We supply complete drive axes to a large maker of packaging machines, who reopens our prices every year. We need an AC servo motor with encoder, leads and plugs, to run on the drive that we already sell.

1. Volume is 30,000 a year. The delivered price aim is 85 euros, falling 3 % a year for three years.
2. It gives 750 W: 2.4 N m continuously at 3000 rpm, with 7.1 N m peak. The drive runs on 220 V and gives three phases of up to 15 A.
3. It creeps smoothly: cogging stays below 2 % of rated torque.
4. It fits our machines: an 80 mm square flange, a spigot of 70 h7 x 3 mm, and four 6.5 mm holes on a 90 mm circle for M6 socket-head screws, driven from the motor's side. The shaft is 19 h6 and ends 35 mm from the mounting face, with a 6 x 6 x 25 key to DIN 6885 and an M5 end thread.
5. Behind the face there is room for 170 mm of length. Height from the flange's underside is at most 100 mm, width 80 mm, without the free leads. Mass is at most 3.3 kg.
6. The shaft takes 390 N across it, halfway along the key, and 150 N along it, either way. Bearings last 15,000 hours at 3000 rpm under both.
7. Machines are hosed down: IP65. Air reaches 40 °C, and the motor sits on a 250 x 250 x 6 mm aluminium plate. Insulation is class F to IEC 60034-1.
8. The drive reads a 2500-line incremental encoder with index and commutation signals, fed with 5 V. Its cables take round sealed plugs: M20 x 1 with 4 pins for power, M22 x 1 with 15 pins for signals.
9. A fitter can change a damaged lead with hand tools, without touching the winding or the encoder's setting.
10. Other torques will follow on this flange. They must not need a new set of tooling.

# The design

## What the shaft and the winding must bear

Rated power is 2.4 N m x 314 rad/s = 754 W. The belt pulls with 390 N at 22.5 mm in front of the mounting face. With bearings centred 11.5 and 100.5 mm behind the face, the front one carries 390 x (89 + 34) / 89 = 539 N and the rear one 149 N. The front bearing therefore sets the life, and the machine's 19 mm shaft end sets its smallest bore. At the retaining ring's groove the shaft bends with 390 x 28 / 673 = 16 N/mm²; even tripled by the notch, that is 49, against some 200 that C45 bears in rotation.

## Choices weighed at the brief's limits

| Choice | Taken | Rejected, and why |
|---|---|---|
| Housing | Finned extrusion, sawn to length | Die-cast barrel: every new torque needs another die |
| Metal of housing, shields and cover | Aluminium | Cast iron: about 0.63 kg becomes 1.7 kg, and the motor 4.0 kg against 3.3 |
| Slots and poles | 18 slots, 8 poles | 12 slots, 8 poles: 24 strong cogging steps a turn, against 72 weak ones |
| Front bearing | 6004, 20 x 42 x 12 | 61904, 20 x 37 x 9: about 5,000 h under the same loads |
| Bearing hubs | Reaching in under the coil ends | Hubs clear of the coils: 18 mm longer, 169 of the 170 mm |
| Cable exit | Flat cap, two leads side by side | Plugs lying on the motor: seat at 79 mm plus a 24.5 mm plug is 103.5 mm, over the limit |

## Torque from a 60 mm stack

The stator is 75 mm outside, 46 mm inside and 60 mm long. Eighteen coils of 27 turns make three phases of 162 turns in series, joined in star.

I assume a fundamental field of 0.95 T in the gap and a winding factor of 0.945. Flux linkage is then 2 x 162 x 0.945 x 0.95 x 0.0225 x 0.06 / 4 = 0.098 Wb. That gives about 0.8 N m per ampere: 3 A for rated torque and 9 A for the peak.

Back voltage at 3000 rpm is 0.8 / √3 x 314 = 145 V between lines, which leaves 75 V of the 220 V supply; forty turns would need 215 V and leave hardly any. Resistance takes √3 x 9 x 2.06 = 32 V at the peak; the inductive drop has to be worked out.

The wire is 0.67 mm. One phase is 162 turns x 0.19 m x 0.0172 / 0.353 = 1.5 ohm cold, and about 2.06 ohm at 115 °C. Copper loss is 3 x 3² x 2.06 = 56 W. Iron loss is estimated at 30 W in 0.5 mm M400-50A sheet.

The rotor carries 24 neodymium tiles, three to a pole, on a laminated core. At 3000 rpm a 5.8 g tile pulls outward with 0.0058 x 314² x 0.0205 = 12 N. On 255 mm² of adhesive that is 0.05 N/mm², against several that a structural one holds when hot; a glass band 0.25 mm thick holds any broken tile.

## A shaft fixed at the front, free at the rear

The worst thrust pulls the shaft forward, because the rear bearing's wave washer then adds an estimated 55 N to the 150 N. The 6004 sees an equivalent load of 0.56 x 539 + 1.8 x 205 = 671 N. Its life is (9400 / 671)³ million turns, about 15,000 h at 3000 rpm, with no margin.

It takes thrust both ways. On the shaft it sits between a collar and a retaining ring. In the shield a bevelled ring wedges its outer ring against a shoulder without float. Retaining compound stops creep, because a warm aluminium seat opens by about 42 x 11e-6 x 85 = 0.04 mm.

The rear 6202 slides in its seat under a wave washer, so the shaft can grow.

## Gripping steel in aluminium that runs hot

The stack is 0.03 to 0.15 mm larger than its bore. At 150 °C the housing opens by 75 x 23e-6 x 130 = 0.22 mm, and the stack drops in. In service at about 105 °C the fit loses 75 x 11e-6 x 85 = 0.07 mm, so a loose pair would let go. Six lugs are therefore staked from the housing over the stack and into its notches.

## Keeping copper from iron

Each slot has a 0.2 mm liner that stands out 2.5 mm at both ends. A U-shaped wedge laps the liner under the tooth tips, and a U-shaped barrier parts the two coil sides. Moulded caps cover the laced coil ends, because the front bearing's hub passes only 1.5 mm from the copper.

## Encoder timing, and leads that unplug

The encoder is bought, with its own bearings. Its hub sits on a 1:10 taper, drawn on by one M4 screw. A thin spring plate stops the body from turning and lets it follow the shaft. Its feet turn 15° each way, which is 60° electrical with four pole pairs.

Soldering the power lead to the winding would put its insulation on hot copper and make a lead change a motor repair. Instead, heat-proof tails end in a socket on the rear shield, and both leads plug in under the cover. The earth core has its own screw. Under the cap, a rib clamps the jackets and crimped ferrules stop them from pulling out.

## Closing every joint

The shaft has a lip seal. O-rings of 1.5 mm cord in 1.2 mm gaps close the three registers. A gasket and a two-hole grommet close the cable exit. All shield and cover screws stand outside the O-rings. The price aim speaks for nitrile seals and PVC leads, but a 105 °C housing leaves them no margin, and friction heats the shaft seal's lip further. Seals, gasket and grommet are therefore FKM, and the leads cross-linked for 125 °C.

## Pieces, materials and processes

| Pieces | Material | Process, and what it asks |
|---|---|---|
| Housing | 6063-T6 | Extruded, sawn, bored: constant section, screw ports in the profile |
| Front shield, rear shield, encoder cover | A380 | Die-cast, then machined: draft, ribs, even walls |
| Stator and rotor laminations | M400-50A | Progressive dies: flat 0.5 mm sheets, 120 of each |
| Shaft | C45 | Turned, then ground on journals, core seat and taper |
| Liners, wedges, barriers | Polyester laminate | Cut and hot-formed: plain folds |
| End caps | Glass-filled polyester | Moulded, drafted 0.75° |
| Cable cap | PA6-GF30 | Moulded |
| Grommet; cap gasket | FKM | Moulded; die-cut |
| Label | Polyester film | Die-cut |
| Balance rings | Brass | Stamped, drilled to balance |
| Spring plate | Stainless 304 | Stamped and bent |

Whether these dies pay at 30,000 a year is for the costing to show. Bearings, magnets, retaining rings, seals, encoder, connectors, screws, key and hot-surface sign are bought.

## Assembly and service

1. Weld the stator stack; insulate, wind, lace, cap, test and varnish it. Warm the housing, drop the stator in and stake it.
2. Rivet the rotor core between its brass rings and press it on the shaft. Bond and band the magnets, magnetise, balance, and press on the rear bearing.
3. Fit the front bearing, rotor and seal to the front shield. Guide the rotor into the stator and fit four M4 screws, whose heads lie 1 mm below the mounting face.
4. Fit the rear shield over the tails, then the socket and the encoder. Lock the rotor with direct current, turn the encoder body until its U signal switches, and tighten its feet.
5. Plug in the leads; fit cover, gasket, grommet and cap.

To change a lead, the fitter takes off cap and cover, undoes the earth screw, unplugs both leads and swaps them as one harness, since they share a grommet. Two notches let him lever the cover off its O-ring.

## Check against the brief

The life of the bearings' grease isn't worked out yet, and that holds up the motor's release.

| Need | Verdict |
|---|---|
| 1 Price | Not costed: 85 euros, and 3 % less each year, must be checked against suppliers' quotes. Served by the sawn extrusion, stamped and cast parts; the heat-resistant seals, leads and grease count against it |
| 2 Torque and power | To be tested; about 3 A rated and 9 A peak, within the drive's 15 A |
| 3 Cogging | To be tested; 72 steps a turn |
| 4 Interfaces | Met, except that room for the M6 heads isn't shown: a 10 mm head clears the housing by 0.3 mm, but by 0.07 if its screw sits aside in the 6.5 mm hole. The profile's tolerance must be fixed, and its corner notches deepened to suit |
| 5 Size and mass | Met: 151 of 170 mm long, 89.5 of 100 high, 2.9 of 3.3 kg; 80 of 80 wide, so tolerances and paint must be set inward |
| 6 Shaft loads, life | Not met yet: bearing fatigue life comes to about 15,000 h, with no margin, and the grease runs hot. The 6004 must be bought to a higher rating: 9,950 N, which some makers list, gives 18,000 h. Ordinary grease would fall short: each 15 °C over 70 °C halves its life, which leaves a fifth at 105 °C. Both bearings therefore have high-temperature polyurea grease and FKM seals. How long that grease lasts at 105 °C has to be worked out from its maker's data, then tested |
| 7 IP65, class F, heat | To be tested; winding estimated at 115 °C |
| 8 Encoder and plugs | Met: 2500 lines, ABZ and UVW, 5 V; M20 x 1 with 4 pins, M22 x 1 with 15 |
| 9 Lead change | Met, but both leads are changed together |
| 10 Other torques | Met: housing, stacks, shaft and films change length; the casting and lamination dies stay |

Weak spots, all still open:

- The housing is estimated to reach 105 °C at full load. That is over the usual 100 °C for nitrile seals and at the edge for 105 °C PVC leads, which rules both out, and it leaves the 115 °C encoder little reserve. It also burns a hand at a touch: a hot-surface sign sits behind the rating label, and the manual, yet to be written, must tell the machine's maker to keep the motor out of reach. The temperatures must be measured.
- The wall beside each rear screw port thins to 1.0 mm at the register's lead-in; its strength under the screw's clamping force has to be calculated.
- The M6 heads have little side room, so the screws need a slim key; the buyer must be asked if that suits his fitters.

design.py (build123d, millimetres) builds the pieces and their assembly, and ends with product, the parts list, where each made piece names the folder of its shop programs. Its other words: bodies: what moves as one, the first standing still; joins: how the copies of a body hold; joints: a tree, each at 0 in the pose drawn; cables: drawn only; order: each copy with the way it comes from, and how far; show: about six seconds of the product at work; set: formed after fitting; in_place: wound, tied or threaded where it sits; yearly: how many are made in a year; spec: the ratings, loads, sizes and flows of such a product; drives: what moves each axis; tools: tool points with their payload; tolerances: datums, sizes and fits that matter, by piece. Part 1 of 3:

FILE: design.py
"""AC servo motor, 80 mm flange: 750 W, 2.4 N m, 3000 rpm, 220 V, with encoder, leads and plugs.

Round pieces are built along z, with +y up. Stations are measured along the shaft from the
mounting face, toward the rear.
"""
from collections import namedtuple
from math import asin, atan, copysign, cos, degrees, radians, sin, sqrt, tan

from build123d import *


# ---- Frame: the usual 80 mm servo flange, spigot 70 h7, four holes on PCD 90
FRAME = 80
HALF = FRAME / 2
FLANGE_T, FLANGE_R = 8, 6
SPIGOT_D, SPIGOT_H = 70, 3
SPIGOT_R, SPIGOT_BAND = SPIGOT_D / 2 - 0.01, 0.03
MOUNT_PCD, MOUNT_D = 90, 6.5
HOUSING_L, REAR_T, COVER_L = 96, 7, 40
REAR_AT = FLANGE_T + HOUSING_L
COVER_AT = REAR_AT + REAR_T
NOTCH, NOTCH_BEVEL = 26.5, 3  # the corners are cut away for the heads of M6 mounting screws
TIE_SCREW = (-22, 35.5)  # M4, once on each side
COVER_SCREW = (22.5, 36.5)  # M3, once on each side
DRAFT, CORE_DRAFT = 1.5, 3
LEAD_IN, BREAK = 0.5, 0.3
PLAY = 0.04  # off the diameter of a register
CLEAR = {2.5: 2.9, 3: 3.4, 4: 4.5}
PITCH = {2.5: 0.45, 3: 0.5, 4: 0.7, 5: 0.8}

# ---- Registers and their O-rings
FRONT_REGISTER_D, REAR_REGISTER_D, COVER_REGISTER_D = 74, 76, 68
REGISTER_L, REGISTER_WALL = 5, 3
CORD, GROOVE_W, GROOVE_DEPTH = 1.5, 2, 1.2

# ---- Bearings (bore, outside, width, inner ring's outside)
Bearing = namedtuple("Bearing", "bore d w land")
FRONT_BEARING = Bearing(20, 42, 12, 27)  # 6004 2RS, fixed
REAR_BEARING = Bearing(15, 35, 11, 21.4)  # 6202 2RS, sliding
FRONT_BEARING_AT, REAR_BEARING_AT = 5.5, 95
FRONT_BEARING_END = FRONT_BEARING_AT + FRONT_BEARING.w
# A bevelled ring springs out along the groove's flank until it wedges the outer ring against its shoulder: it takes up 0.2
BORE_RING_T, BORE_RING_D, BORE_RING_BEVEL = 1.6, 44.2, 15
BORE_GROOVE_D, BORE_GROOVE_BACK = 45.2, 0.3  # the groove begins under the bearing's edge, so the ring bears on the bearing alone
FRONT_SEAT_R = FRONT_BEARING.d / 2 + 0.01  # H7, with retaining compound against creep
SHAFT_RING_T, SHAFT_GROOVE_D, SHAFT_GROOVE_W = 1.2, 19, 1.3  # DIN 471 - 20
WAVE_H, WAVE_T, WAVE_OD, WAVE_ID = 1.5, 0.4, 34.5, 28  # fitted height; 3 when free
SEAL_D, SEAL_W, SEAL_AT, SEAL_FIT = 35, 5, -2, 0.2  # narrow lip seal; its rubber rim is oversize

# ---- Front shield
POCKET_IN, POCKET_OUT, POCKET_DEPTH, POCKET_RIB, POCKET_DRAFT = 19.5, 32, 3.5, 5, 8
SLOT_W, SLOT_DEPTH = 8.6, 5
FRONT_WEB_AT = 3.5
FRONT_HUB_D, FRONT_HUB_END, SHOULDER_D = 48.5, 21.5, 32
RIB_T, FRONT_RIBS = 2.5, 8

# ---- Housing
FIN_PITCH, FIN_GAP, FIRST_GAP = 4.6, 3, 8
FIN_ROOT_R, FIN_TIP_R = 39.5, 0.5
FLUTE_W, FLUTE_DEPTH, NOTCH_FLUTES = 2, 0.9, (32.5, 36.5)
EXTRUDED_D = 73
PORT_THREAD_L = 16
PORT_RELIEF_L = 5  # each port's mouth is drilled clear of the thread, so that its screw stretches over two diameters
STAKE_W, STAKE_T, STAKE_IN, STAKE_KEY, STAKE_STROKE = 3, 0.5, 0.8, 1, 2
LABEL_L, LABEL_W, LABEL_T, LABEL_AT = 42, 30, 0.1, 52
SIGN_L, SIGN_R, SIGN_AT = 25, 1.5, 88.5  # the hot-surface sign, behind the label on the same land

# ---- Rear shield's hub, holes and bosses
REAR_HUB_D, REAR_HUB_L, REAR_WEB_T, REAR_HOLE_D = 42, 10, 3.5, 20
TIE_HEAD_D, TIE_HEAD_DEPTH = 7.5, 4.2
REAR_SEAT_R = REAR_BEARING.d / 2 + 0.01
BOSS_R, BOSS_D, EARTH_ANGLE, FOOT_ANGLE = 27, 7, 135, 296
PASSAGE_R, PASSAGE_ANGLE, PASSAGE_D, BUSH_BORE, BUSH_LIP = 27, 275, 6.5, 4.6, 0.6

# ---- Encoder cover
COVER_FLANGE_T, COVER_D, COVER_DRAFT = 3, 73, 1
COVER_ROOM_D, COVER_ROOM_DRAFT, COVER_END_T = 67.2, 1.6, 3
SEAT_W, SEAT_TOP, SEAT_FROM = 38, 39, 5
WIRE_SLOT_AT, WIRE_SLOT_L, WIRE_SLOT_W, WIRE_SLOT_R, WIRE_SLOT_DEPTH = 27.5, 13, 14, 3.5, 8
SEAT_THREAD_L, SEAT_RUN_OUT = 5.6, 0.9
PRY_W, PRY_DEPTH, PRY_R, PRY_ANGLES = 6, 1, 36, (45, 225)  # notches to lever the cover off its O-ring

# ---- Cable cap, gasket and grommet
CAP_AT, CAP_L, CAP_W, CAP_H, CAP_CORNER = 120.5, 30, 34, 9.7, 6
CAP_BROW, CAP_RIDGE = (3, 8.7), 15  # the front leans back to the brow, the roof rises to the ridge
CAP_CHEEK = (10, 6.8)  # the brow's corners are cut off from this far out, down to this height
CAP_WALL, CAP_DRAFT, CAP_ROOM_H = 2, 3, 7.4
CAP_SCREWS = [(x, y) for x in (12, 22) for y in (-12, 12)]
CAP_BOSS_D, CAP_HEAD_D, CAP_HEAD_SEAT = 8, 6, 6.5
GASKET_T, GASKET_GAP = 1, 0.8
LEAD_D, LEAD_Y, LEAD_H = 6, 3.75, 4.2  # the leads lie side by side, LEAD_H over the seat
WINDOW_W, GROMMET_W, GROMMET_H, GROMMET_R, GROMMET_BORE = 16.4, 16.8, 8.6, 2, 5.7
GROMMET_AT, GROMMET_L, COLLAR_L, COLLAR_STEP = 2, 5, 1.5, 0.8
CAP_FRONT_T = GROMMET_AT + GROMMET_L - COLLAR_L - 0.5  # the wall in which cap and gasket seal on the grommet
FLASH_ROOM, GASKET_FLARE = 0.5, 25  # behind that wall the gasket stands clear of the grommet's parting line
CLAMP_AT, CLAMP_ROOT, CLAMP_TIP, CLAMP_BITE = 10, 2, 1.2, 0.8  # the rib that pinches the jackets onto the gasket
# A ferrule crimped into each jacket stands behind the rib, and is 0.8 thicker than the gap between rib and seat
FERRULE_AT, FERRULE_L, FERRULE_D, FERRULE_BITE = CLAMP_AT + CLAMP_ROOT / 2, 3, 7, 0.4

# ---- Stator: 18 pear-shaped slots
STATOR_D, BORE_D, STACK_AT, STACK_L, SHEET_T = 75, 46, 27, 60, 0.5
STACK_END = STACK_AT + STACK_L
SHEETS = round(STACK_L / SHEET_T)
SHRINK_FIT = 0.09  # tight at all tolerances when cold; the stakes hold the stack where a hot housing lets go
BLANK_BAND = 0.045  # each way on the lamination's outside
SLOTS, TOOTH_W, SLOT_BOTTOM = 18, 4.2, 33.5
SLOT_MOUTH, TIP_AT, WEDGE_AT = 2.2, 23.7, 24.3
WELDS, NOTCH_R, NOTCH_OUT = 6, 1, 0.3  # six notches take the welds, six more the housing's stakes
FILM_T, LINER_PLAY, CUFF, VARNISH = 0.2, 0.03, 2.5, 0.02  # liners and phase papers
FORMED_T, FOLD_R = 0.25, 0.3  # wedges and barriers
WEDGE_LAP = 2.7  # from copper to iron it is 2.9 along a wedge's leg, and 3.2 over a cuff
BARRIER_LAP, BARRIER_DRAFT, TIP_PLAY = 2.3, 1, 0.12
TURNS, WIRE_D, COIL_SPAN, LAYER_AT = 27, 0.67, 2, 28.9  # 0.8 N m/A when warm, 3 ohm between lines
SIDE_OUT = 2  # the coil's sides stand out so far, then gather into its heads
HEAD_H, HEAD_T, HEAD_IN, HEAD_MID, HEAD_OUT, HEAD_OVER = 8.5, 2.1, 27, 29.63, 32.2, 1
PAPER_PROUD, PAPER_LAPS = 0.8, (1.5, 2.8)  # a phase paper stands past the heads' edges, and past their ends
HEAD_GAP = CUFF + PAPER_PROUD
TAPE_W, TAPE_T = 1.5, 0.3
LINK_ROOM, LINK_ROOM_W, TAPE_FLARE = 2.8, 7.1, 2  # the rear lacing also takes in the links and tails
END_CAP_WALL, END_CAP_DEPTH, END_CAP_DRAFT, END_CAP_WINDOW = 0.9, 10, 0.75, (-4, 12)
# Each phase's coils in series, from its tail to the star point. Coil-n runs from the top layer of slot n to the bottom layer
# of slot n + 2; the current enters at the top layer, or at the bottom one where the number is negative.
WINDING = {"U": (-15, 17, -1, -6, 8, -10), "V": (-3, 5, -7, -12, 14, -16), "W": (-18, 2, -4, -9, 11, -13)}

# ---- Rotor: 8 poles
POLES, CORE_D, CORE_BORE = 8, 38, 20
CORE_BORE_BAND = 0.028  # each way on the punched bore
NIB_W, NIB_H, PIN_HOLE_D, PIN_HOLE_R, LIGHTENING_D = 1.6, 0.6, 3.1, 14.5, 4
BALANCE_D, BALANCE_BORE, BALANCE_T = 41, 20.2, 2.5  # brass rings at both ends of the core
PACK_AT, PACK_END = STACK_AT - BALANCE_T, STACK_END + BALANCE_T
RIVET_D, RIVET_HEAD_D, RIVET_HEAD_H = 3, 5.25, 1.8
MAGNET_T, MAGNET_W, MAGNET_ROWS, BOND = 3, 12.8, 3, 0.03
MAGNET_PITCH, MAGNET_GAP = STACK_L / MAGNET_ROWS, 0.1
BAND_T = 0.25

# ---- Shaft: end 19 h6 with a DIN 6885 key
SHAFT_D, SHAFT_OUT, SEAL_LAND_D, SEAL_LAND_AT = 19, 35, 19.9, -5
SHAFT_BAND = 0.013
KEY_W, KEY_L, KEY_FLOOR, KEY_HOLE_D, KEY_ANGLE = 6, 25, 6, 3, 10
END_THREAD_L, END_RUN_OUT, END_SINK_D = 22, 3, 6.4
KEY_FIT = 0.03  # keyway P9
JOURNAL_FIT = 0.01  # k5
KNURL_FIT = 0.05  # over the knurl's crests, which are ground with the journals; tight in the widest punched bore
SHAFT_COLLAR_D, NECK_D, TAIL_D = 23.5, 19.5, 14
TAPER_D, TAPER_AT, TAPER_L, TAPER, STUB_THREAD_L = 9, 113, 13, 0.1, 10  # 1:10 encoder stub
STUB_RUN_OUT, STUB_SINK_D, RELIEF_W, RELIEF_DEPTH = 2.5, 5, 1.3, 0.25
SHAFT_END = TAPER_AT + TAPER_L

# ---- Encoder and its spring plate
ENCODER_D, ENCODER_L, ENCODER_BASE_T, ENCODER_HUB_D = 48, 26, 5, 14
ENCODER_SCREW_R, ENCODER_PAD_D, ENCODER_PAD_H = 15, 6, 1.5
HUB_AT, HUB_FLOOR, HUB_END = 114, 127, 130
FORCING_THREAD, INDEX_W, INDEX_DEPTH = 5, 1.2, 0.8
DISC_AT, DISC_D, BOARD_AT, BOARD_D, BOARD_T = 127, 38, 131, 45, 1.6
SOCKET_AT, SOCKET_X, SOCKET_Y, SOCKET_L, SOCKET_DEPTH = 137, -LEAD_Y, 15, 6, 4.5
SIGNAL_PLUG_W, SIGNAL_PLUG_T, SIGNAL_PLUG_L, SIGNAL_PLUG_FIT = 11, 3.8, 10.5, 0.03
PLATE_T, PLATE_OD, PLATE_ID, PLATE_RISE = 0.3, 37, 23, 4
LEG_W, LEG_AT, PLATE_BEND_R = 6.4, 21, 0.6
TRIM = 15  # the feet's arc slots turn the encoder so far each way: 60 degrees electrical
ENCODER_AT = COVER_AT + PLATE_RISE + PLATE_T
LUG_T, LUG_L, LUG_TURN, TOOTH_WASHER_T = 0.6, 11, 100, 0.4

# ---- The plug between the stator's tails and the power lead, beside the encoder
JOINT_AT, JOINT_R, JOINT_PITCH, JOINT_W, JOINT_T, JOINT_WALL = 119.5, 27.8, 3, 11, 5, 0.7
JOINT_SOCKET_L, JOINT_NOSE_L, JOINT_GRIP_L, JOINT_PLAY = 14, 7, 8, 0.05
LATCH_W, LATCH_T, LATCH_L, CATCH_H, CATCH_AT = 3, 0.7, 6, 0.6, 4
FOOT_T, FOOT_D = 1.5, 6
LINK_D, TAIL_WIRE_D, CORE_WIRE_D, SIGNAL_BUNDLE_D = 1.1, 1.6, 1.7, 2.2

# ---- Plugs: thread, collar and ring as (diameter, end), barrel (diameter, diameter, end),
# spanner flats and gland nut as (across flats, end)
Plug = namedtuple("Plug", "thread collar ring barrel flats nut length")
ENCODER_PLUG = Plug((22, 14), (23.5, 18), (24.5, 23.5), (22.5, 21, 48), (19, 56), (19.5, 70), 77)
POWER_PLUG = Plug((20, 12.5), (20.5, 17), (19, 21), (16, 14.5, 47), (13.5, 53), (14, 67), 72)
PLUG_WALL, PLUG_DEPTH, PIN_SETBACK, SIGNAL_PIN_D, POWER_PIN_D = 2, 11, 1.5, 1, 2
BEAD_W, BEAD_H, SEAM_W, SEAM_DEPTH = 1, 0.3, 0.6, 0.7  # at the barrel's end, before the spanner flats
INSERT_T, BARREL_THREAD_L = 5, 4
ENCODER_PINS = [(2.8 * (k - (n - 1) / 2), 3.2 * row) for row, n in zip((1.5, 0.5, -0.5, -1.5), (3, 4, 5, 3)) for k in range(n)]
POWER_PINS = [(x, y) for x in (-2.5, 2.5) for y in (-2.5, 2.5)]
ENCODER_PLUG_AT, ENCODER_PLUG_YAW, ENCODER_PLUG_PITCH = (82.5, -14, 10), 2.5, 23
POWER_PLUG_AT, POWER_PLUG_YAW, POWER_PLUG_PITCH = (58.5, -24, 9), -3, 23
HANK_AT, HANK_YAW, HANK_PITCH, HANK_D = (70, 67, 48.5), -27, 29, 26
BAND_TURNS = [(-3.5, 0.25), (0, 0), (2.2, 0)]  # each turn's place along the hank, and its slant

ON_AXIS = (Align.CENTER, Align.CENTER, Align.MIN)


def quarters(point):
    """A point and its three copies, a quarter turn apart."""
    x, y = point
    return [(x, y), (-y, x), (-x, -y), (y, -x)]


def polar(r, angle):
    return (r * cos(radians(angle)), r * sin(radians(angle)))


def slope(angle):
    return tan(radians(angle))


def section(points):
    """A half section (radius, z) to revolve about z."""
    with BuildSketch(Plane.XZ) as sketch:
        Polygon(*points, align=None)
    return sketch.sketch


def ring(inside, outside):
    with BuildSketch() as sketch:
        Circle(outside / 2)
        Circle(inside / 2, mode=Mode.SUBTRACT)
    return sketch.sketch


def register(bore, root, way):
    """The outside of a spigot for this bore, from its root to its end, with its O-ring groove."""
    r, groove = (bore - PLAY) / 2, bore / 2 - GROOVE_DEPTH
    land = (REGISTER_L - GROOVE_W) / 2
    steps = [(r, 0), (r, land), (groove, land), (groove, land + GROOVE_W), (r, land + GROOVE_W),
             (r, REGISTER_L - LEAD_IN), (r - LEAD_IN, REGISTER_L)]
    return [(x, root + way * z) for x, z in steps]


def blind_hole(d, depth, thread=0):
    """Half section of a tapped hole in z = 0, going down: thread d, drilled deeper, with a 118 degree point."""
    core = (d - PITCH[d]) / 2
    return [(0, 0), (d / 2, 0), (d / 2, -thread), (core, -thread), (core, -depth), (0, -depth - core / slope(59))]


def tapped(d, thread, run_out):
    with BuildPart() as hole:
        revolve(section(blind_hole(d, thread + run_out, thread)), Axis.Z)
    return hole.part


def notched_square(inside_r=0, outside_r=0):
    """The outline that housing, rear shield and cover flange share."""
    corner = [(HALF, NOTCH), (NOTCH + NOTCH_BEVEL, NOTCH), (NOTCH, NOTCH + NOTCH_BEVEL), (NOTCH, HALF)]
    with BuildSketch() as outline:
        Polygon(*[quarters(p)[k] for k in range(4) for p in corner], align=None)
        if inside_r:
            fillet([v for v in outline.vertices() if max(abs(v.X), abs(v.Y)) < HALF - 1], inside_r)
        if outside_r:
            fillet([v for v in outline.vertices() if max(abs(v.X), abs(v.Y)) > HALF - 0.01], outside_r)
    return outline.sketch


MOUNT_HOLES = quarters(polar(MOUNT_PCD / 2, 45))
PLATE_SCREWS = [polar(BOSS_R, 0), polar(BOSS_R, 180)]
EARTH_SCREW, FOOT_SCREW, PASSAGE = polar(BOSS_R, EARTH_ANGLE), polar(BOSS_R, FOOT_ANGLE), polar(PASSAGE_R, PASSAGE_ANGLE)
BOSSES = [*PLATE_SCREWS, EARTH_SCREW, FOOT_SCREW]
ENCODER_SCREWS = [polar(ENCODER_SCREW_R, 90), polar(ENCODER_SCREW_R, 270)]
SEAT_SCREWS = [(y, CAP_AT - COVER_AT + x) for x, y in CAP_SCREWS]
SLOT_ANGLE = 360 / SLOTS
WELD_ANGLES = [SLOT_ANGLE / 2 + k * 360 / WELDS for k in range(WELDS)]
STAKE_ANGLES = [angle + SLOT_ANGLE for angle in WELD_ANGLES]
STATOR_NOTCHES = [polar(STATOR_D / 2 + NOTCH_OUT, angle) for angle in WELD_ANGLES + STAKE_ANGLES]


# ================================================================ Housing and shields

def spigot_pocket():
    """One of the four arc-shaped pockets between the spigot's ribs."""
    with BuildPart() as pocket:
        with BuildSketch(Plane.XY.offset(-SPIGOT_H)) as mouth:
            add(ring(2 * POCKET_IN, 2 * POCKET_OUT))
            with Locations(Rot(Z=45) * Pos(POCKET_RIB / 2, POCKET_RIB / 2)):
                Rectangle(HALF, HALF, align=Align.MIN, mode=Mode.INTERSECT)
            fillet(mouth.vertices(), 2)
        extrude(amount=POCKET_DEPTH, taper=POCKET_DRAFT)
        fillet(pocket.faces().sort_by(Axis.Z)[-1].edges(), 0.8)
    return pocket.part


def screw_slot():
    """The recess for a front screw's head, open to the flange's edge."""
    with BuildPart() as slot:
        with BuildSketch():
            with Locations((TIE_SCREW[0], TIE_SCREW[1] + SLOT_W / 2)):
                SlotCenterToCenter(SLOT_W, SLOT_W, rotation=90)
        extrude(amount=SLOT_DEPTH, taper=CORE_DRAFT)
    return slot.part


def rib(inside, outside, root, height):
    """A drafted rib along x that stands on z = root."""
    tip = RIB_T / 2 - abs(height) * slope(CORE_DRAFT)
    with BuildPart() as web:
        with BuildSketch(Plane.YZ.offset(inside)) as outline:
            half = [(RIB_T / 2 + 1.2, root), (RIB_T / 2, root), (tip, root + height)]
            sunk = root - copysign(0.5, height)
            Polygon((half[0][0], sunk), *half, *[(-y, z) for y, z in reversed(half)], (-half[0][0], sunk), align=None)
            fillet([v for v in outline.vertices() if abs(v.X) < RIB_T / 2 + 0.1], 0.7)
        extrude(amount=outside - inside, dir=(1, 0, 0))
    return web.part


def bevel_at(r):
    """The station of the flank that the bevelled ring and its groove share."""
    return FRONT_BEARING_END + BORE_RING_T - (r - FRONT_BEARING.d / 2) * slope(BORE_RING_BEVEL)


def make_front_shield():
    """Die casting: flange, spigot, seal bore and the seat of the fixed bearing."""
    lip, hub, seat = FRONT_REGISTER_D / 2 - REGISTER_WALL, FRONT_HUB_D / 2, FRONT_SEAT_R
    lip_end = FLANGE_T + REGISTER_L
    lip_root = lip - (lip_end - FRONT_WEB_AT) * slope(CORE_DRAFT)
    hub_root = hub + (FRONT_HUB_END - FRONT_WEB_AT) * slope(DRAFT)
    groove, groove_at = BORE_GROOVE_D / 2, FRONT_BEARING_END - BORE_GROOVE_BACK
    with BuildPart() as shield:
        with BuildSketch(Plane.XY.offset(FLANGE_T)):
            RectangleRounded(FRAME, FRAME, FLANGE_R)
        extrude(amount=-FLANGE_T, taper=DRAFT)
        # Spigot
        revolve(section([(0, -SPIGOT_H), (SPIGOT_R - LEAD_IN, -SPIGOT_H), (SPIGOT_R, LEAD_IN - SPIGOT_H), (SPIGOT_R, 0), (0, 0)]), Axis.Z)
        # Register, bearing hub and the ribbed hollow between them
        revolve(section([(0, FLANGE_T), *register(FRONT_REGISTER_D, FLANGE_T, 1), (0, lip_end)]), Axis.Z)
        revolve(section([(0, FRONT_WEB_AT), (lip_root, FRONT_WEB_AT), (lip, lip_end), (0, lip_end)]), Axis.Z, mode=Mode.SUBTRACT)
        revolve(section([(0, FRONT_WEB_AT), (hub_root, FRONT_WEB_AT), (hub, FRONT_HUB_END), (0, FRONT_HUB_END)]), Axis.Z)
        fillet(shield.edges().filter_by(GeomType.CIRCLE).filter_by_position(Axis.Z, FRONT_WEB_AT - 0.01, FRONT_WEB_AT + 0.01), 1)
        with PolarLocations(0, FRONT_RIBS):
            add(rib(hub - 1, lip + 0.5, FRONT_WEB_AT, lip_end - FRONT_WEB_AT - 2))
        with PolarLocations(0, 4):
            add(spigot_pocket(), mode=Mode.SUBTRACT)
            add(screw_slot(), mode=Mode.SUBTRACT)
        spigot_face = shield.faces().sort_by(Axis.Z)[0]
        fillet([edge for mouth in spigot_face.inner_wires() for edge in mouth.edges()], 0.5)
        # Seal bore, shoulder, bearing seat and the ring's bevelled groove
        revolve(section([
            (0, -SPIGOT_H), (SEAL_D / 2 + LEAD_IN, -SPIGOT_H), (SEAL_D / 2, LEAD_IN - SPIGOT_H),
            (SEAL_D / 2, SEAL_AT + SEAL_W), (SHOULDER_D / 2, SEAL_AT + SEAL_W), (SHOULDER_D / 2, FRONT_BEARING_AT),
            (seat, FRONT_BEARING_AT), (seat, groove_at), (groove, groove_at),
            (groove, bevel_at(groove)), (seat, bevel_at(seat)), (seat, FRONT_HUB_END - LEAD_IN),
            (seat + LEAD_IN, FRONT_HUB_END), (0, FRONT_HUB_END)]), Axis.Z, mode=Mode.SUBTRACT)
        with Locations(Plane.XY.rotated((180, 0, 0))):
            with Locations(*MOUNT_HOLES):
                CounterSinkHole(MOUNT_D / 2, MOUNT_D / 2 + BREAK, counter_sink_angle=90)
        with Locations(*quarters(TIE_SCREW)):
            Cylinder(CLEAR[4] / 2, FLANGE_T, align=ON_AXIS, mode=Mode.SUBTRACT)
    return shield.part


def side_grooves(label_side):
    """The grooves of the side that looks along +y: deep ones between fins, flutes over the screw port."""
    with BuildSketch() as grooves:
        for k in range(2 if label_side else 0, 4):
            x = FIRST_GAP + k * FIN_PITCH
            with Locations((x, sqrt((FIN_ROOT_R + FIN_GAP / 2) ** 2 - x ** 2) + HALF / 4)):
                SlotCenterToCenter(HALF / 2, FIN_GAP, rotation=90)
        for k in (2, 3):
            with Locations((-FIRST_GAP - k * FIN_PITCH, HALF - FLUTE_DEPTH + FLUTE_W / 2)):
                Circle(FLUTE_W / 2)
        for way in (-1, 1):
            for y in NOTCH_FLUTES:
                with Locations((way * (NOTCH + FLUTE_W / 2 - FLUTE_DEPTH), y)):
                    Circle(FLUTE_W / 2)
    return grooves.sketch


def housing_section():
    """The extruded section: four sides in a pinwheel, with the label's land on top."""
    with BuildSketch() as profile:
        add(notched_square())
        for turn in range(4):
            add(side_grooves(turn == 0), rotation=90 * turn, mode=Mode.SUBTRACT)
        fillet([v for v in profile.vertices() if max(abs(v.X), abs(v.Y)) > HALF - 0.01], FIN_TIP_R)
        Circle(EXTRUDED_D / 2, mode=Mode.SUBTRACT)
        with Locations(*quarters(TIE_SCREW)):
            Circle((4 - PITCH[4]) / 2, mode=Mode.SUBTRACT)
    return profile.sketch


HOUSING_BORE = [  # front register, the stator's shoulder and seat, rear register
    (FRONT_REGISTER_D / 2 + LEAD_IN, 0), (FRONT_REGISTER_D / 2, 2 * LEAD_IN),
    (FRONT_REGISTER_D / 2, STACK_AT - FLANGE_T), (STATOR_D / 2, STACK_AT - FLANGE_T),
    (STATOR_D / 2, STACK_END - FLANGE_T + STAKE_STROKE - LEAD_IN), (REAR_REGISTER_D / 2, STACK_END - FLANGE_T + STAKE_STROKE + LEAD_IN),
    (REAR_REGISTER_D / 2, HOUSING_L - 2 * LEAD_IN), (REAR_REGISTER_D / 2 + LEAD_IN, HOUSING_L)]


def screw_port():
    """One end of a screw port: a clearance hole, whose drill point leads into the M4 thread behind it."""
    clear, r = CLEAR[4] / 2, 4 / 2
    with BuildPart() as port:
        revolve(section([(0, 0), (clear, 0), (clear, PORT_RELIEF_L), (r, PORT_RELIEF_L + (clear - r) / slope(59)),
                         (r, PORT_THREAD_L), (0, PORT_THREAD_L)]), Axis.Z)
    return port.part


def bored_housing():
    """Finned extrusion, bored for the stator, counterbored and tapped at both ends."""
    with BuildPart() as housing:
        extrude(housing_section(), HOUSING_L, dir=(0, 0, 1))
        revolve(section([(0, 0), *HOUSING_BORE, (0, HOUSING_L)]), Axis.Z, mode=Mode.SUBTRACT)
        for z, turn in ((0, 0), (HOUSING_L, 180)):
            with Locations(*[Pos(x, y, z) * Rot(X=turn) for x, y in quarters(TIE_SCREW)]):
                add(screw_port(), mode=Mode.SUBTRACT)
    return housing.part


def make_housing():
    """Once the stator is in, six lugs are staked from the bore's step, over the stack and into its notches."""
    r, face = STATOR_D / 2, STACK_END - FLANGE_T
    with BuildPart() as housing:
        add(bored_housing())
        with BuildSketch(Plane.XY.offset(face + STAKE_T)):
            with PolarLocations(r - STAKE_IN, WELDS, start_angle=STAKE_ANGLES[0]):
                Rectangle(2 * STAKE_IN, STAKE_W, align=(Align.MIN, Align.CENTER))
        extrude(amount=-STAKE_T)
        with BuildSketch(Plane.XY.offset(face + STAKE_T)):  # the punches' dents
            with PolarLocations(r - STAKE_IN, WELDS, start_angle=STAKE_ANGLES[0]):
                Rectangle(REAR_REGISTER_D / 2 - r + STAKE_IN - 0.05, STAKE_W, align=(Align.MIN, Align.CENTER))
        extrude(amount=STAKE_STROKE, mode=Mode.SUBTRACT)
        with BuildSketch(Plane.XY.offset(face)):
            with PolarLocations(r + NOTCH_OUT, WELDS, start_angle=STAKE_ANGLES[0]):
                Circle(NOTCH_R)
        extrude(amount=-STAKE_KEY)
    return housing.part


def rear_shield_body():
    """The rear shield without its bores and holes."""
    lip, hub = REAR_REGISTER_D / 2 - REGISTER_WALL, REAR_HUB_D / 2
    floor = REAR_T - REAR_WEB_T
    lip_root = lip - (floor + REGISTER_L) * slope(CORE_DRAFT)
    hub_root = hub + (floor + REAR_HUB_L) * slope(DRAFT)
    rim = COVER_REGISTER_D / 2 - REGISTER_WALL
    with BuildPart() as shield:
        extrude(notched_square(1.5, 0.8), REAR_T, dir=(0, 0, 1), taper=DRAFT)
        # Registers for the housing and the cover, hub, ribs and screw bosses
        revolve(section([(0, 0), *register(REAR_REGISTER_D, 0, -1), (0, -REGISTER_L)]), Axis.Z)
        revolve(section([(0, floor), (lip_root, floor), (lip, -REGISTER_L), (0, -REGISTER_L)]), Axis.Z, mode=Mode.SUBTRACT)
        revolve(section([(0, floor), (hub_root, floor), (hub, -REAR_HUB_L), (0, -REAR_HUB_L)]), Axis.Z)
        fillet(shield.edges().filter_by(GeomType.CIRCLE).filter_by_position(Axis.Z, floor - 0.01, floor + 0.01), 1)
        revolve(section([(rim, REAR_T), *register(COVER_REGISTER_D, REAR_T, 1),
                         (rim + REGISTER_L * slope(5), REAR_T + REGISTER_L)]), Axis.Z)
        for angle in (0, 45, EARTH_ANGLE, 180, 225, 315):
            with Locations(Rot(Z=angle)):
                add(rib(hub - 1, lip + 0.5, floor, 0.5 - floor))
        with Locations(*BOSSES):
            Cone(BOSS_D / 2, BOSS_D / 2 + 0.2, floor, align=ON_AXIS)
    return shield.part


def make_rear_shield():
    """Die casting: the sliding bearing's seat in front, the encoder's mounting face behind."""
    seat, floor = REAR_SEAT_R, REAR_T - REAR_WEB_T
    with BuildPart() as shield:
        add(rear_shield_body())
        # Bearing seat G7 and the shaft's hole
        revolve(section([
            (0, -REAR_HUB_L), (seat + LEAD_IN, -REAR_HUB_L), (seat, LEAD_IN - REAR_HUB_L), (seat, floor),
            (REAR_HOLE_D / 2, floor), (REAR_HOLE_D / 2, REAR_T), (0, REAR_T)]), Axis.Z, mode=Mode.SUBTRACT)
        with Locations((0, 0, REAR_T)):
            with Locations(*quarters(TIE_SCREW)):
                CounterBoreHole(CLEAR[4] / 2, TIE_HEAD_D / 2, TIE_HEAD_DEPTH)
            with Locations(*quarters(COVER_SCREW), *BOSSES):
                CounterSinkHole(3 / 2, 3 / 2 + BREAK, counter_sink_angle=90)
            with Locations(PASSAGE):  # for the stator's tails
                CounterSinkHole(PASSAGE_D / 2, PASSAGE_D / 2 + BREAK, counter_sink_angle=90)
    return shield.part


def cover_room():
    """The hollow round the encoder."""
    length = COVER_L - COVER_END_T
    with BuildPart() as room:
        Cone(COVER_ROOM_D / 2, COVER_ROOM_D / 2 - length * slope(COVER_ROOM_DRAFT), length, align=ON_AXIS)
        fillet(room.faces().sort_by(Axis.Z)[-1].edges(), 1.5)
    return room.part


def wire_slot(over_seat):
    """The cored slot through the seat."""
    with BuildPart() as slot:
        with BuildSketch(Plane.XZ.offset(WIRE_SLOT_DEPTH - SEAT_TOP)):
            with Locations((0, WIRE_SLOT_AT)):
                RectangleRounded(WIRE_SLOT_W - 1, WIRE_SLOT_L - 1, WIRE_SLOT_R)
        extrude(amount=-WIRE_SLOT_DEPTH - over_seat, taper=-CORE_DRAFT)
    return slot.part


def cover_shell():
    """The cover as it leaves the die: flange, cup and the seat of the cable cap."""
    r, blend = COVER_D / 2, 1.2
    with BuildPart() as shell:
        with BuildSketch(Plane.XY.offset(COVER_FLANGE_T)) as cup:
            Circle(r)
            Rectangle(SEAT_W, HALF - COVER_FLANGE_T * slope(DRAFT), align=(Align.CENTER, Align.MIN))
            fillet([v for v in cup.vertices() if v.Y > 1], 1.5)
        extrude(amount=COVER_L - COVER_FLANGE_T, taper=COVER_DRAFT)
        fillet(shell.faces().sort_by(Axis.Z)[-1].edges(), 0.6)
        extrude(notched_square(4.5, 1.2), COVER_FLANGE_T, dir=(0, 0, 1), taper=DRAFT)
        with BuildSketch(Plane.XZ):  # the blend at the cup's foot
            with Locations((r - 0.5, COVER_FLANGE_T)):
                Rectangle(blend + 0.45, blend, align=Align.MIN)
            with Locations((r + blend - 0.05, COVER_FLANGE_T + blend)):
                Circle(blend, mode=Mode.SUBTRACT)
        revolve(axis=Axis.Z)
        add(cover_room(), mode=Mode.SUBTRACT)
        add(wire_slot(2), mode=Mode.SUBTRACT)
    return shell.part


COVER_BORE = [  # the register
    (COVER_REGISTER_D / 2 + LEAD_IN, 0), (COVER_REGISTER_D / 2, 2 * LEAD_IN),
    (COVER_REGISTER_D / 2, REGISTER_L + LEAD_IN), (COVER_REGISTER_D / 2 - 1, REGISTER_L + LEAD_IN + 1)]


def make_encoder_cover():
    """Die-cast cup over the encoder, with a flat seat on top for the cable cap."""
    with BuildPart() as cover:
        add(cover_shell())
        with Locations((0, SEAT_TOP, SEAT_FROM)):
            Box(FRAME, 2, COVER_L, align=(Align.CENTER, Align.MIN, Align.MIN), mode=Mode.SUBTRACT)
        revolve(section([(0, 0), *COVER_BORE, (0, COVER_BORE[-1][1])]), Axis.Z, mode=Mode.SUBTRACT)
        with Locations(*quarters(COVER_SCREW)):
            Cylinder(CLEAR[3] / 2, COVER_FLANGE_T, align=ON_AXIS, mode=Mode.SUBTRACT)
        with BuildSketch():  # pry notches
            with Locations(*[Rot(Z=angle) * Pos(X=PRY_R + PRY_W) for angle in PRY_ANGLES]):
                SlotOverall(2 * PRY_W, PRY_W)
        extrude(amount=PRY_DEPTH, mode=Mode.SUBTRACT)
        # The cap's threads
        with Locations(*[Pos(x, SEAT_TOP, z) * Rot(X=-90) for x, z in SEAT_SCREWS]):
            add(tapped(3, SEAT_THREAD_L, SEAT_RUN_OUT), mode=Mode.SUBTRACT)
            CounterSinkHole(3 / 2, 3 / 2 + BREAK, depth=2, counter_sink_angle=90)
    return cover.part


def make_label():
    """Rating label, blank."""
    with BuildPart() as label:
        with BuildSketch():
            RectangleRounded(LABEL_L, LABEL_W, 1)
        extrude(amount=LABEL_T)
    return label.part


def make_warning_sign():
    """Hot-surface triangle; its black print isn't drawn."""
    half, high = SIGN_L / 2, SIGN_L * sqrt(3) / 2
    with BuildPart() as sign:
        with BuildSketch() as outline:
            Polygon((-half, -high / 2), (half, -high / 2), (0, high / 2), align=None)
            fillet(outline.vertices(), SIGN_R)
        extrude(amount=LABEL_T)
    return sign.part


# ================================================================ Cable exit: x along the motor, z up

def cap_outline(inset=0):
    half, end = CAP_W / 2 - inset, CAP_L - inset
    cut = CAP_CORNER - inset * (2 - sqrt(2))
    with BuildSketch() as outline:
        Polygon((inset, -half), (end - cut, -half), (end, cut - half), (end, half - cut), (end - cut, half), (inset, half), align=None)
    return outline.sketch


def grommet_outline(width, bottom, top):
    with BuildSketch(Plane.YZ) as outline:
        with Locations((0, bottom)):
            Rectangle(width, top - bottom, align=(Align.CENTER, Align.MIN))
        fillet(outline.vertices().group_by(Axis.Y)[-1], GROMMET_R)
    return outline.sketch


def cap_body():
    """The cap's outside."""
    lean = CAP_BROW[0] / CAP_BROW[1]
    with BuildPart() as body:
        extrude(cap_outline(), CAP_H, taper=CAP_DRAFT)
        with BuildSketch(Plane.XZ):
            Polygon((-lean, -1), CAP_BROW, (CAP_RIDGE, CAP_H), (CAP_RIDGE, CAP_H + 1), (-lean, CAP_H + 1), align=None)
        extrude(amount=CAP_W, both=True, mode=Mode.SUBTRACT)
        for side in (-1, 1):
            low = Vector(CAP_BROW[0], side * CAP_W / 2, CAP_CHEEK[1])
            brow, ridge = Vector(CAP_BROW[0], side * CAP_CHEEK[0], CAP_BROW[1]), Vector(CAP_RIDGE - 3, side * CAP_W / 2, CAP_H)
            split(bisect_by=Plane(low, z_dir=(brow - low).cross(ridge - low) * side), keep=Keep.BOTTOM)
    return body.part


def cap_room():
    """What the core forms: the wire chamber round the screw bosses and the clamp rib, and the grommet's window."""
    (front_x, _), *_, (rear_x, screw_y) = CAP_SCREWS
    with BuildPart() as room:
        with BuildSketch():
            add(cap_outline(CAP_WALL))
            Rectangle(2 * CAP_FRONT_T, 2 * CAP_W, mode=Mode.SUBTRACT)
            with Locations((0, -CAP_W / 2), (0, CAP_W / 2)):
                Rectangle(2 * front_x, CAP_W - GROMMET_W - 2 * COLLAR_STEP - 1, mode=Mode.SUBTRACT)
            with Locations((CAP_L, -CAP_W / 2), (CAP_L, CAP_W / 2)):
                Rectangle(2 * (CAP_L - rear_x), CAP_W - 2 * screw_y + CAP_BOSS_D, mode=Mode.SUBTRACT)
            for x, y in CAP_SCREWS:
                with Locations((x, y + copysign(CAP_BOSS_D / 2, y))):
                    SlotCenterToCenter(CAP_BOSS_D, CAP_BOSS_D, rotation=90, mode=Mode.SUBTRACT)
        extrude(amount=CAP_ROOM_H, taper=1)
        with BuildSketch(Plane.YZ) as window:
            Trapezoid(WINDOW_W, CAP_ROOM_H, 89, align=(Align.CENTER, Align.MIN))
            fillet(window.vertices().group_by(Axis.Y)[-1], GROMMET_R)
        extrude(amount=GROMMET_AT + GROMMET_L)
        with BuildSketch():  # the front corners are cored out
            with Locations((front_x / 2 - 0.5, screw_y + 1), (front_x / 2 - 0.5, -screw_y - 1)):
                RectangleRounded(4, 3, 1)
        extrude(amount=CAP_CHEEK[1] - 1.5, taper=CAP_DRAFT)
        tip = GASKET_T + LEAD_D - CLAMP_BITE - GASKET_GAP
        with BuildSketch(Plane.XZ) as clamp:
            half = [(CLAMP_ROOT / 2, CAP_ROOM_H), (CLAMP_TIP / 2, tip)]
            Polygon(*[(CLAMP_AT - x, z) for x, z in half], *[(CLAMP_AT + x, z) for x, z in reversed(half)], align=None)
            fillet(clamp.vertices().group_by(Axis.Y)[0], 0.4)
        extrude(amount=CAP_W, both=True, mode=Mode.SUBTRACT)
    return room.part


def make_cable_cap():
    """Moulded cap that squeezes the grommet round both leads; its rib clamps their jackets and stops their ferrules."""
    with BuildPart() as cap:
        add(cap_body())
        add(cap_room(), mode=Mode.SUBTRACT)
        with Locations(*CAP_SCREWS):  # feet that limit the gasket's squeeze, and the screws' holes
            with Locations((0, 0, -GASKET_GAP)):
                Cylinder(CAP_HEAD_D / 2 - 0.2, GASKET_GAP, align=ON_AXIS)
                Cone(CLEAR[3] / 2, CLEAR[3] / 2 + 0.08, CAP_HEAD_SEAT + GASKET_GAP, align=ON_AXIS, mode=Mode.SUBTRACT)
            with Locations((0, 0, CAP_HEAD_SEAT)):
                Cone(CAP_HEAD_D / 2, CAP_HEAD_D / 2 + 0.07, CAP_H - CAP_HEAD_SEAT, align=ON_AXIS, mode=Mode.SUBTRACT)
    return cap.part


def make_cap_gasket():
    """Flat rubber under the cap, with a bar under the clamp rib. Its notch is tight on the grommet's flanks,
    and flares behind them to clear the grommet's parted edge."""
    tight, floor = WINDOW_W / 2, GROMMET_AT + GROMMET_L + FLASH_ROOM
    notch = [(0, tight), (CAP_FRONT_T, tight), (floor, tight + (floor - CAP_FRONT_T) * slope(GASKET_FLARE))]
    with BuildPart() as gasket:
        with BuildSketch() as outline:
            add(cap_outline(-1))
            with Locations((CAP_L, 0)):
                Rectangle(CAP_L, 2 * CAP_W, align=(Align.MAX, Align.CENTER), mode=Mode.INTERSECT)
            Polygon(*[(x, -y) for x, y in notch], *reversed(notch), align=None, mode=Mode.SUBTRACT)
            with Locations((COVER_AT + WIRE_SLOT_AT - CAP_AT, 0)):
                Rectangle(WIRE_SLOT_L + 1, WIRE_SLOT_W, mode=Mode.SUBTRACT)
            fillet(outline.vertices(), 0.5)
            with Locations(*CAP_SCREWS):
                Circle(CAP_HEAD_D / 2 - 0.1, mode=Mode.SUBTRACT)
        extrude(amount=GASKET_T)
    return gasket.part


def make_grommet():
    """Two-hole rubber bush; its collar lies behind the cap's front wall, over the gasket."""
    foot = GASKET_T + FLASH_ROOM
    with BuildPart() as grommet:
        extrude(grommet_outline(GROMMET_W, 0, GROMMET_H), GROMMET_L)
        with BuildSketch(Plane.YZ.offset(GROMMET_L - COLLAR_L)) as collar:
            with Locations((0, foot)):
                Rectangle(GROMMET_W + 2 * COLLAR_STEP, GROMMET_H - foot - GROMMET_R, align=(Align.CENTER, Align.MIN))
            fillet(collar.vertices(), 0.5)
        extrude(amount=COLLAR_L)
        with BuildSketch(Plane.YZ):
            with Locations((-LEAD_Y, LEAD_H), (LEAD_Y, LEAD_H)):
                Circle(GROMMET_BORE / 2)
        extrude(amount=GROMMET_L, mode=Mode.SUBTRACT)
    return grommet.part


def make_ferrule():
    """Strain-relief ferrule, as crimped: its waist bites into the jacket."""
    r, bore, waist = FERRULE_D / 2, LEAD_D / 2, [FERRULE_L * k / 6 for k in (1, 2, 4, 5)]
    with BuildPart() as ferrule:
        wall = [(0, 0), *zip((0, -FERRULE_BITE, -FERRULE_BITE, 0), waist), (0, FERRULE_L)]
        revolve(section([*[(r + x, z) for x, z in wall], *[(bore + x, z) for x, z in reversed(wall)]]), Axis.Z)
    return ferrule.part


# ================================================================ Stator

SLOT_LEAN = radians(SLOT_ANGLE / 2)
SLOT_CENTRE = (SLOT_BOTTOM + TOOTH_W / 2) / (1 + sin(SLOT_LEAN))
SLOT_R = SLOT_BOTTOM - SLOT_CENTRE
LINER_AT, INSULATION_L = WEDGE_AT + VARNISH, STACK_L + 2 * CUFF
LINED = LINER_PLAY + FILM_T + VARNISH  # how far the liner sets the slot's walls in
HEAD_BORE_R, HEAD_RIM_R = HEAD_IN - HEAD_T / 2, HEAD_OUT + HEAD_T / 2
PAPER_H = HEAD_H + 2 * PAPER_PROUD


def slot_half_width(x, inset=0):
    return (x * sin(SLOT_LEAN) - TOOTH_W / 2 - inset) / cos(SLOT_LEAN)


def pear(start, inset=0):
    """A slot along +x from x = start to its round bottom, set in from the iron."""
    r = SLOT_R - inset
    x, y = SLOT_CENTRE - r * sin(SLOT_LEAN), r * cos(SLOT_LEAN)
    half = slot_half_width(start, inset)
    with BuildSketch() as shape:
        with BuildLine():
            Polyline((x, y), (start, half), (start, -half), (x, -y))
            ThreePointArc((x, -y), (SLOT_CENTRE + r, 0), (x, y))
        make_face()
    return shape.sketch


def slot_outline():
    """A whole slot with its mouth."""
    mouth, half = SLOT_MOUTH / 2, slot_half_width(WEDGE_AT)
    with BuildSketch() as slot:
        add(pear(WEDGE_AT))
        Polygon((BORE_D / 2 - 1, -mouth), (TIP_AT, -mouth), (WEDGE_AT, -half), (WEDGE_AT, half), (TIP_AT, mouth),
                (BORE_D / 2 - 1, mouth), align=None)
    return slot.sketch


def make_stator_lamination():
    """Six notches take the welds, and six the housing's stakes."""
    with BuildPart() as sheet:
        with BuildSketch():
            add(ring(BORE_D, STATOR_D + SHRINK_FIT))
            with PolarLocations(0, SLOTS):
                add(slot_outline(), mode=Mode.SUBTRACT)
            with Locations(*STATOR_NOTCHES):
                Circle(NOTCH_R, mode=Mode.SUBTRACT)
        extrude(amount=SHEET_T)
    return sheet.part


def make_slot_liner():
    """Polyester film, folded to the slot, standing out at both ends."""
    with BuildPart() as liner:
        with BuildSketch():
            add(pear(LINER_AT, LINER_PLAY))
            add(pear(LINER_AT - 1, LINER_PLAY + FILM_T), mode=Mode.SUBTRACT)
        extrude(amount=INSULATION_L)
    return liner.part


# A U of film that opens toward the slot's bottom: the radius of its back, how far its legs reach, and how they spread
Channel = namedtuple("Channel", "back lap spread")
WEDGE, BARRIER = Channel(WEDGE_AT, WEDGE_LAP, SLOT_ANGLE / 2), Channel(LAYER_AT, BARRIER_LAP, BARRIER_DRAFT)


def trough(u, inset=0, further=0):
    """The outline of a U, as wide as the lined slot at its back; set in all round, and with its legs drawn on further."""
    corner = slot_half_width(u.back, LINED) - inset / cos(radians(u.spread))
    half = [(u.back + x, corner + x * slope(u.spread)) for x in (inset, u.lap + further)]
    with BuildSketch() as outline:
        Polygon(*[(x, -y) for x, y in half], *reversed(half), align=None)
        fillet(outline.vertices().group_by(Axis.X)[0], FOLD_R + FORMED_T - inset)
    return outline.sketch


def channel(u):
    with BuildPart() as strip:
        with BuildSketch():
            add(trough(u))
            add(trough(u, FORMED_T, 1), mode=Mode.SUBTRACT)
        extrude(amount=INSULATION_L)
    return strip.part


def make_slot_wedge():
    """Shuts a slot under the tooth tips; its legs cup the top coil side and lap the liner's."""
    return channel(WEDGE)


def make_phase_barrier():
    """Parts the two coil sides of a slot; its legs cup the bottom one and bear on the liner."""
    return channel(BARRIER)


def coil_side(u, end):
    """What fills the lined slot from inside a U out to this radius."""
    tips = u.back + u.lap + TIP_PLAY
    with BuildSketch() as side:
        add(pear(WEDGE_AT, LINED))
        with Locations(((tips + end) / 2, 0)):
            Rectangle(end - tips, FRAME, mode=Mode.INTERSECT)
        add(trough(u, FORMED_T + VARNISH, 2 * TIP_PLAY))
    return side.sketch


def head_path():
    """The middle of a coil's head, from the top layer of one slot to the bottom layer of the next but one."""
    span = COIL_SPAN * SLOT_ANGLE
    with BuildLine() as path:
        ThreePointArc(polar(HEAD_IN, -HEAD_OVER), polar(HEAD_MID, span / 2), polar(HEAD_OUT, span + HEAD_OVER))
    return path.edge()

def make_coil():
    with BuildSketch() as plan:
        SlotArc(head_path(), HEAD_T)
    with BuildSketch() as sides:
        add(coil_side(WEDGE, LAYER_AT - VARNISH))
        add(coil_side(BARRIER, SLOT_BOTTOM), rotation=COIL_SPAN * SLOT_ANGLE)
    with BuildPart() as head:
        extrude(plan.sketch, HEAD_H / 2, both=True)
        fillet(head.edges().group_by(Axis.Z)[0] + head.edges().group_by(Axis.Z)[-1], 0.8)
    with BuildPart() as coil:
        with BuildSketch(Plane.XY.offset(-SIDE_OUT)):
            add(sides.sketch)
        extrude(amount=STACK_L + 2 * SIDE_OUT)
        with BuildSketch(Plane.XY.offset(-HEAD_GAP - 1)):  # the necks, clear of the head that passes over each slot
            add(sides.sketch)
            SlotArc(head_path(), HEAD_T - 2 * VARNISH, mode=Mode.INTERSECT)
        extrude(amount=STACK_L + 2 * HEAD_GAP + 2)
        with Locations((0, 0, -HEAD_GAP - HEAD_H / 2), (0, 0, STACK_L + HEAD_GAP + HEAD_H / 2)):
            add(head.part)
    return coil.part


def make_phase_paper():
    """A length of insulating tape on the outer face of a head, where the head before it lies against it."""
    path = head_path()
    centre, r = path.arc_center, path.radius + HEAD_T / 2 + VARNISH
    first, last = [(path @ t - centre).get_signed_angle(Vector(1, 0, 0)) for t in (0, 0.5)]
    before, after = [degrees((lap + HEAD_T / 2) / r) for lap in PAPER_LAPS]
    with BuildPart() as paper:
        with BuildSketch(Plane(centre, x_dir=polar(1, first - before), z_dir=polar(1, first - before - 90))):
            with Locations((r, 0)):
                Rectangle(FILM_T, PAPER_H, align=Align.MIN)
        revolve(axis=Axis(centre, (0, 0, 1)), revolution_arc=last - first + before + after)
    return paper.part


def lacing(room, run_at):
    """Tape tied over each tooth, square across the two heads that pass there and round this much room behind them.
    It runs from stitch to stitch on the side away from the stack."""
    lean = atan((HEAD_OUT - HEAD_IN) / head_path().length)
    tight, wide, top = HEAD_T + FILM_T, LINK_ROOM_W / 2, PAPER_H + room
    half = [(tight, 0), (tight, HEAD_H - TAPE_FLARE), (wide, HEAD_H), (wide, top)] if room else [(tight, 0), (tight, top)]
    with BuildPart() as stitch:
        with BuildSketch(Plane.XZ):
            opening = Polygon(*half, *[(-x, z) for x, z in reversed(half)], align=None)
            offset(amount=TAPE_T)
            add(opening, mode=Mode.SUBTRACT)
        extrude(amount=TAPE_W / 2, both=True)
    with BuildPart() as tape:
        with BuildSketch(Plane.XY.offset(run_at)):
            add(ring(2 * HEAD_OUT - TAPE_W, 2 * HEAD_OUT + TAPE_W))
        extrude(amount=TAPE_T)
        with PolarLocations(HEAD_MID, SLOTS, start_angle=SLOT_ANGLE / 2):
            add(stitch.part, rotation=(0, 0, -degrees(lean)))
    return tape.part


def make_lacing():
    return lacing(0, -TAPE_T)


def make_link_lacing():
    return lacing(LINK_ROOM, PAPER_H + LINK_ROOM)


def end_cap_section(out):
    """The channel that the laced heads lie in, with its floor at z = 0, widened all round."""
    inside, outside = HEAD_BORE_R - TAPE_T - 2 * VARNISH - out, HEAD_RIM_R + TAPE_T + 2 * VARNISH + out
    lean = (END_CAP_DEPTH + out) * slope(END_CAP_DRAFT)
    with BuildSketch(Plane.XZ) as outline:
        Polygon((inside, out), (inside - lean, -END_CAP_DEPTH), (outside + lean, -END_CAP_DEPTH), (outside, out), align=None)
        fillet(outline.vertices().group_by(Axis.Y)[-1], TAPE_T + out)
    return outline.sketch


def end_cap_window():
    """The way out for the tails."""
    r = PASSAGE_R + 1
    with BuildPart() as window:
        with BuildSketch(Plane.XY.offset(-VARNISH)):
            with BuildLine(mode=Mode.PRIVATE) as path:
                CenterArc((0, 0), r, PASSAGE_ANGLE + END_CAP_WINDOW[0], END_CAP_WINDOW[1] - END_CAP_WINDOW[0])
            SlotArc(path.edge(), 2 * (r - HEAD_BORE_R + TAPE_T))
        extrude(amount=END_CAP_WALL + VARNISH)
    return window.part


def make_end_cap():
    """Moulded ring over a laced end winding: a solid wall between copper and the shield's hub, ribs and lip."""
    with BuildPart() as cap:
        revolve(end_cap_section(END_CAP_WALL), Axis.Z)
        revolve(end_cap_section(0), Axis.Z, mode=Mode.SUBTRACT)
        add(end_cap_window(), mode=Mode.SUBTRACT)
    return cap.part


# ================================================================ Rotor

END_R, LAND_R, KNURL_R = SHAFT_D / 2 - 0.005, SEAL_LAND_D / 2, (CORE_BORE + KNURL_FIT) / 2
FRONT_JOURNAL_R, REAR_JOURNAL_R = (FRONT_BEARING.bore + JOURNAL_FIT) / 2, (REAR_BEARING.bore + JOURNAL_FIT) / 2
SHAFT_GROOVE_AT, REAR_BEARING_END = FRONT_BEARING_AT - SHAFT_GROOVE_W, REAR_BEARING_AT + REAR_BEARING.w


def taper_r(z):
    return (TAPER_D - TAPER * (z - TAPER_AT)) / 2


def shaft_profile():
    """(radius, station) from the drive end to the encoder stub."""
    collar, neck, tail = SHAFT_COLLAR_D / 2, NECK_D / 2, TAIL_D / 2
    front_relief, core_relief, rear_relief = [d / 2 - RELIEF_DEPTH for d in (FRONT_BEARING.bore, CORE_BORE, REAR_BEARING.bore)]
    return [
        (END_R - LEAD_IN, -SHAFT_OUT), (END_R, LEAD_IN - SHAFT_OUT), (END_R, SEAL_LAND_AT - LEAD_IN), (LAND_R, SEAL_LAND_AT),
        # Ring groove, front journal with its relief, collar
        (LAND_R, SHAFT_GROOVE_AT), (SHAFT_GROOVE_D / 2, SHAFT_GROOVE_AT), (SHAFT_GROOVE_D / 2, FRONT_BEARING_AT),
        (FRONT_JOURNAL_R, FRONT_BEARING_AT), (FRONT_JOURNAL_R, FRONT_BEARING_END - RELIEF_W),
        (front_relief, FRONT_BEARING_END - RELIEF_W), (front_relief, FRONT_BEARING_END), (collar, FRONT_BEARING_END),
        # Knurled seat of the core and rear journal with their reliefs, encoder stub
        (collar, PACK_AT), (core_relief, PACK_AT), (core_relief, PACK_AT + RELIEF_W), (KNURL_R, PACK_AT + RELIEF_W),
        (KNURL_R, PACK_END), (neck, PACK_END + 1), (neck, REAR_BEARING_AT),
        (rear_relief, REAR_BEARING_AT), (rear_relief, REAR_BEARING_AT + RELIEF_W), (REAR_JOURNAL_R, REAR_BEARING_AT + RELIEF_W),
        (REAR_JOURNAL_R, REAR_BEARING_END), (tail, REAR_BEARING_END + 1), (tail, TAPER_AT), (TAPER_D / 2, TAPER_AT),
        (taper_r(SHAFT_END - 0.3), SHAFT_END - 0.3), (taper_r(SHAFT_END - 0.3) - 0.3, SHAFT_END)]


def make_shaft():
    with BuildPart() as shaft:
        revolve(section([(0, -SHAFT_OUT), *shaft_profile(), (0, SHAFT_END)]), Axis.Z)
        # Keyway, open at the end
        with BuildSketch(Plane.XZ.offset(-KEY_FLOOR)):
            with Locations((0, -SHAFT_OUT)):
                SlotOverall(2 * KEY_L - KEY_FIT, KEY_W - KEY_FIT, rotation=90)
        extrude(amount=-KEY_W, mode=Mode.SUBTRACT)
        with Locations(Pos(Z=-SHAFT_OUT) * Rot(X=180)):
            add(tapped(5, END_THREAD_L, END_RUN_OUT), mode=Mode.SUBTRACT)
            CounterSinkHole(5 / 2, END_SINK_D / 2, depth=2, counter_sink_angle=90)
        with Locations((0, 0, SHAFT_END)):
            add(tapped(4, STUB_THREAD_L, STUB_RUN_OUT), mode=Mode.SUBTRACT)
            CounterSinkHole(4 / 2, STUB_SINK_D / 2, depth=2, counter_sink_angle=60)
    return shaft.part


def make_key():
    """DIN 6885 round-ended key with a jacking hole, lying along z on y = 0."""
    with BuildPart() as key:
        with BuildSketch(Plane.XZ):
            with Locations((0, KEY_L / 2)):
                SlotOverall(KEY_L, KEY_W, rotation=90)
        extrude(amount=-KEY_W)
        chamfer(key.edges().group_by(Axis.Y)[0] + key.edges().group_by(Axis.Y)[-1], 0.3)
        with Locations(Pos(0, KEY_W, KEY_L / 2) * Rot(X=-90)):
            CounterSinkHole(KEY_HOLE_D / 2, KEY_HOLE_D / 2 + 0.2, counter_sink_angle=90)
    return key.part


PIN_HOLES, LIGHTENING_HOLES = quarters((PIN_HOLE_R, 0)), quarters(polar(PIN_HOLE_R, 45))


def make_rotor_lamination():
    """With a nib between each two magnets, and a rivet hole or a lightening hole under the middle of each."""
    with BuildPart() as sheet:
        with BuildSketch():
            add(ring(CORE_BORE, CORE_D))
            with PolarLocations(CORE_D / 2, POLES, start_angle=180 / POLES):
                RectangleRounded(2 * NIB_H, NIB_W, 0.3)
            with Locations(*PIN_HOLES):
                Circle(PIN_HOLE_D / 2, mode=Mode.SUBTRACT)
            with Locations(*LIGHTENING_HOLES):
                Circle(LIGHTENING_D / 2, mode=Mode.SUBTRACT)
        extrude(amount=SHEET_T)
    return sheet.part


def make_balance_ring():
    """End plate of the riveted core. The balancer drills it 4 x 2 deep at radius 17, 3.6 g mm a hole;
    those holes differ from rotor to rotor and aren't drawn"""
    with BuildPart() as plate:
        with BuildSketch():
            add(ring(BALANCE_BORE, BALANCE_D))
            with Locations(*PIN_HOLES):
                Circle(PIN_HOLE_D / 2, mode=Mode.SUBTRACT)
        extrude(amount=BALANCE_T)
    return plate.part


def make_core_rivet():
    """As set, with its grip from z = 0 down."""
    r, head, grip = RIVET_D / 2, RIVET_HEAD_D / 2, PACK_END - PACK_AT
    dome = (head ** 2 + RIVET_HEAD_H ** 2) / (2 * RIVET_HEAD_H)
    with BuildPart() as rivet:
        with BuildSketch(Plane.XZ):
            with BuildLine():
                RadiusArc((0, RIVET_HEAD_H), (head, 0), dome)
                Polyline((head, 0), (r, 0), (r, -grip), (head, -grip))
                RadiusArc((head, -grip), (0, -grip - RIVET_HEAD_H), dome)
                Line((0, -grip - RIVET_HEAD_H), (0, RIVET_HEAD_H))
            make_face()
        revolve(axis=Axis.Z)
    return rivet.part


def make_magnet():
    """Arc tile."""
    with BuildPart() as magnet:
        with BuildSketch():
            add(ring(CORE_D + 2 * BOND, CORE_D + 2 * MAGNET_T))
            Rectangle(CORE_D, MAGNET_W, align=(Align.MIN, Align.CENTER), mode=Mode.INTERSECT)
        extrude(amount=MAGNET_PITCH - MAGNET_GAP)
    return magnet.part


def make_rotor_band():
    """Three layers of glass tape in epoxy."""
    with BuildPart() as band:
        extrude(ring(CORE_D + 2 * MAGNET_T, CORE_D + 2 * (MAGNET_T + BAND_T)), STACK_L)
    return band.part


# ================================================================ Bearings and seals

def ball_r(bearing):
    return (bearing.d - bearing.bore) * 0.145
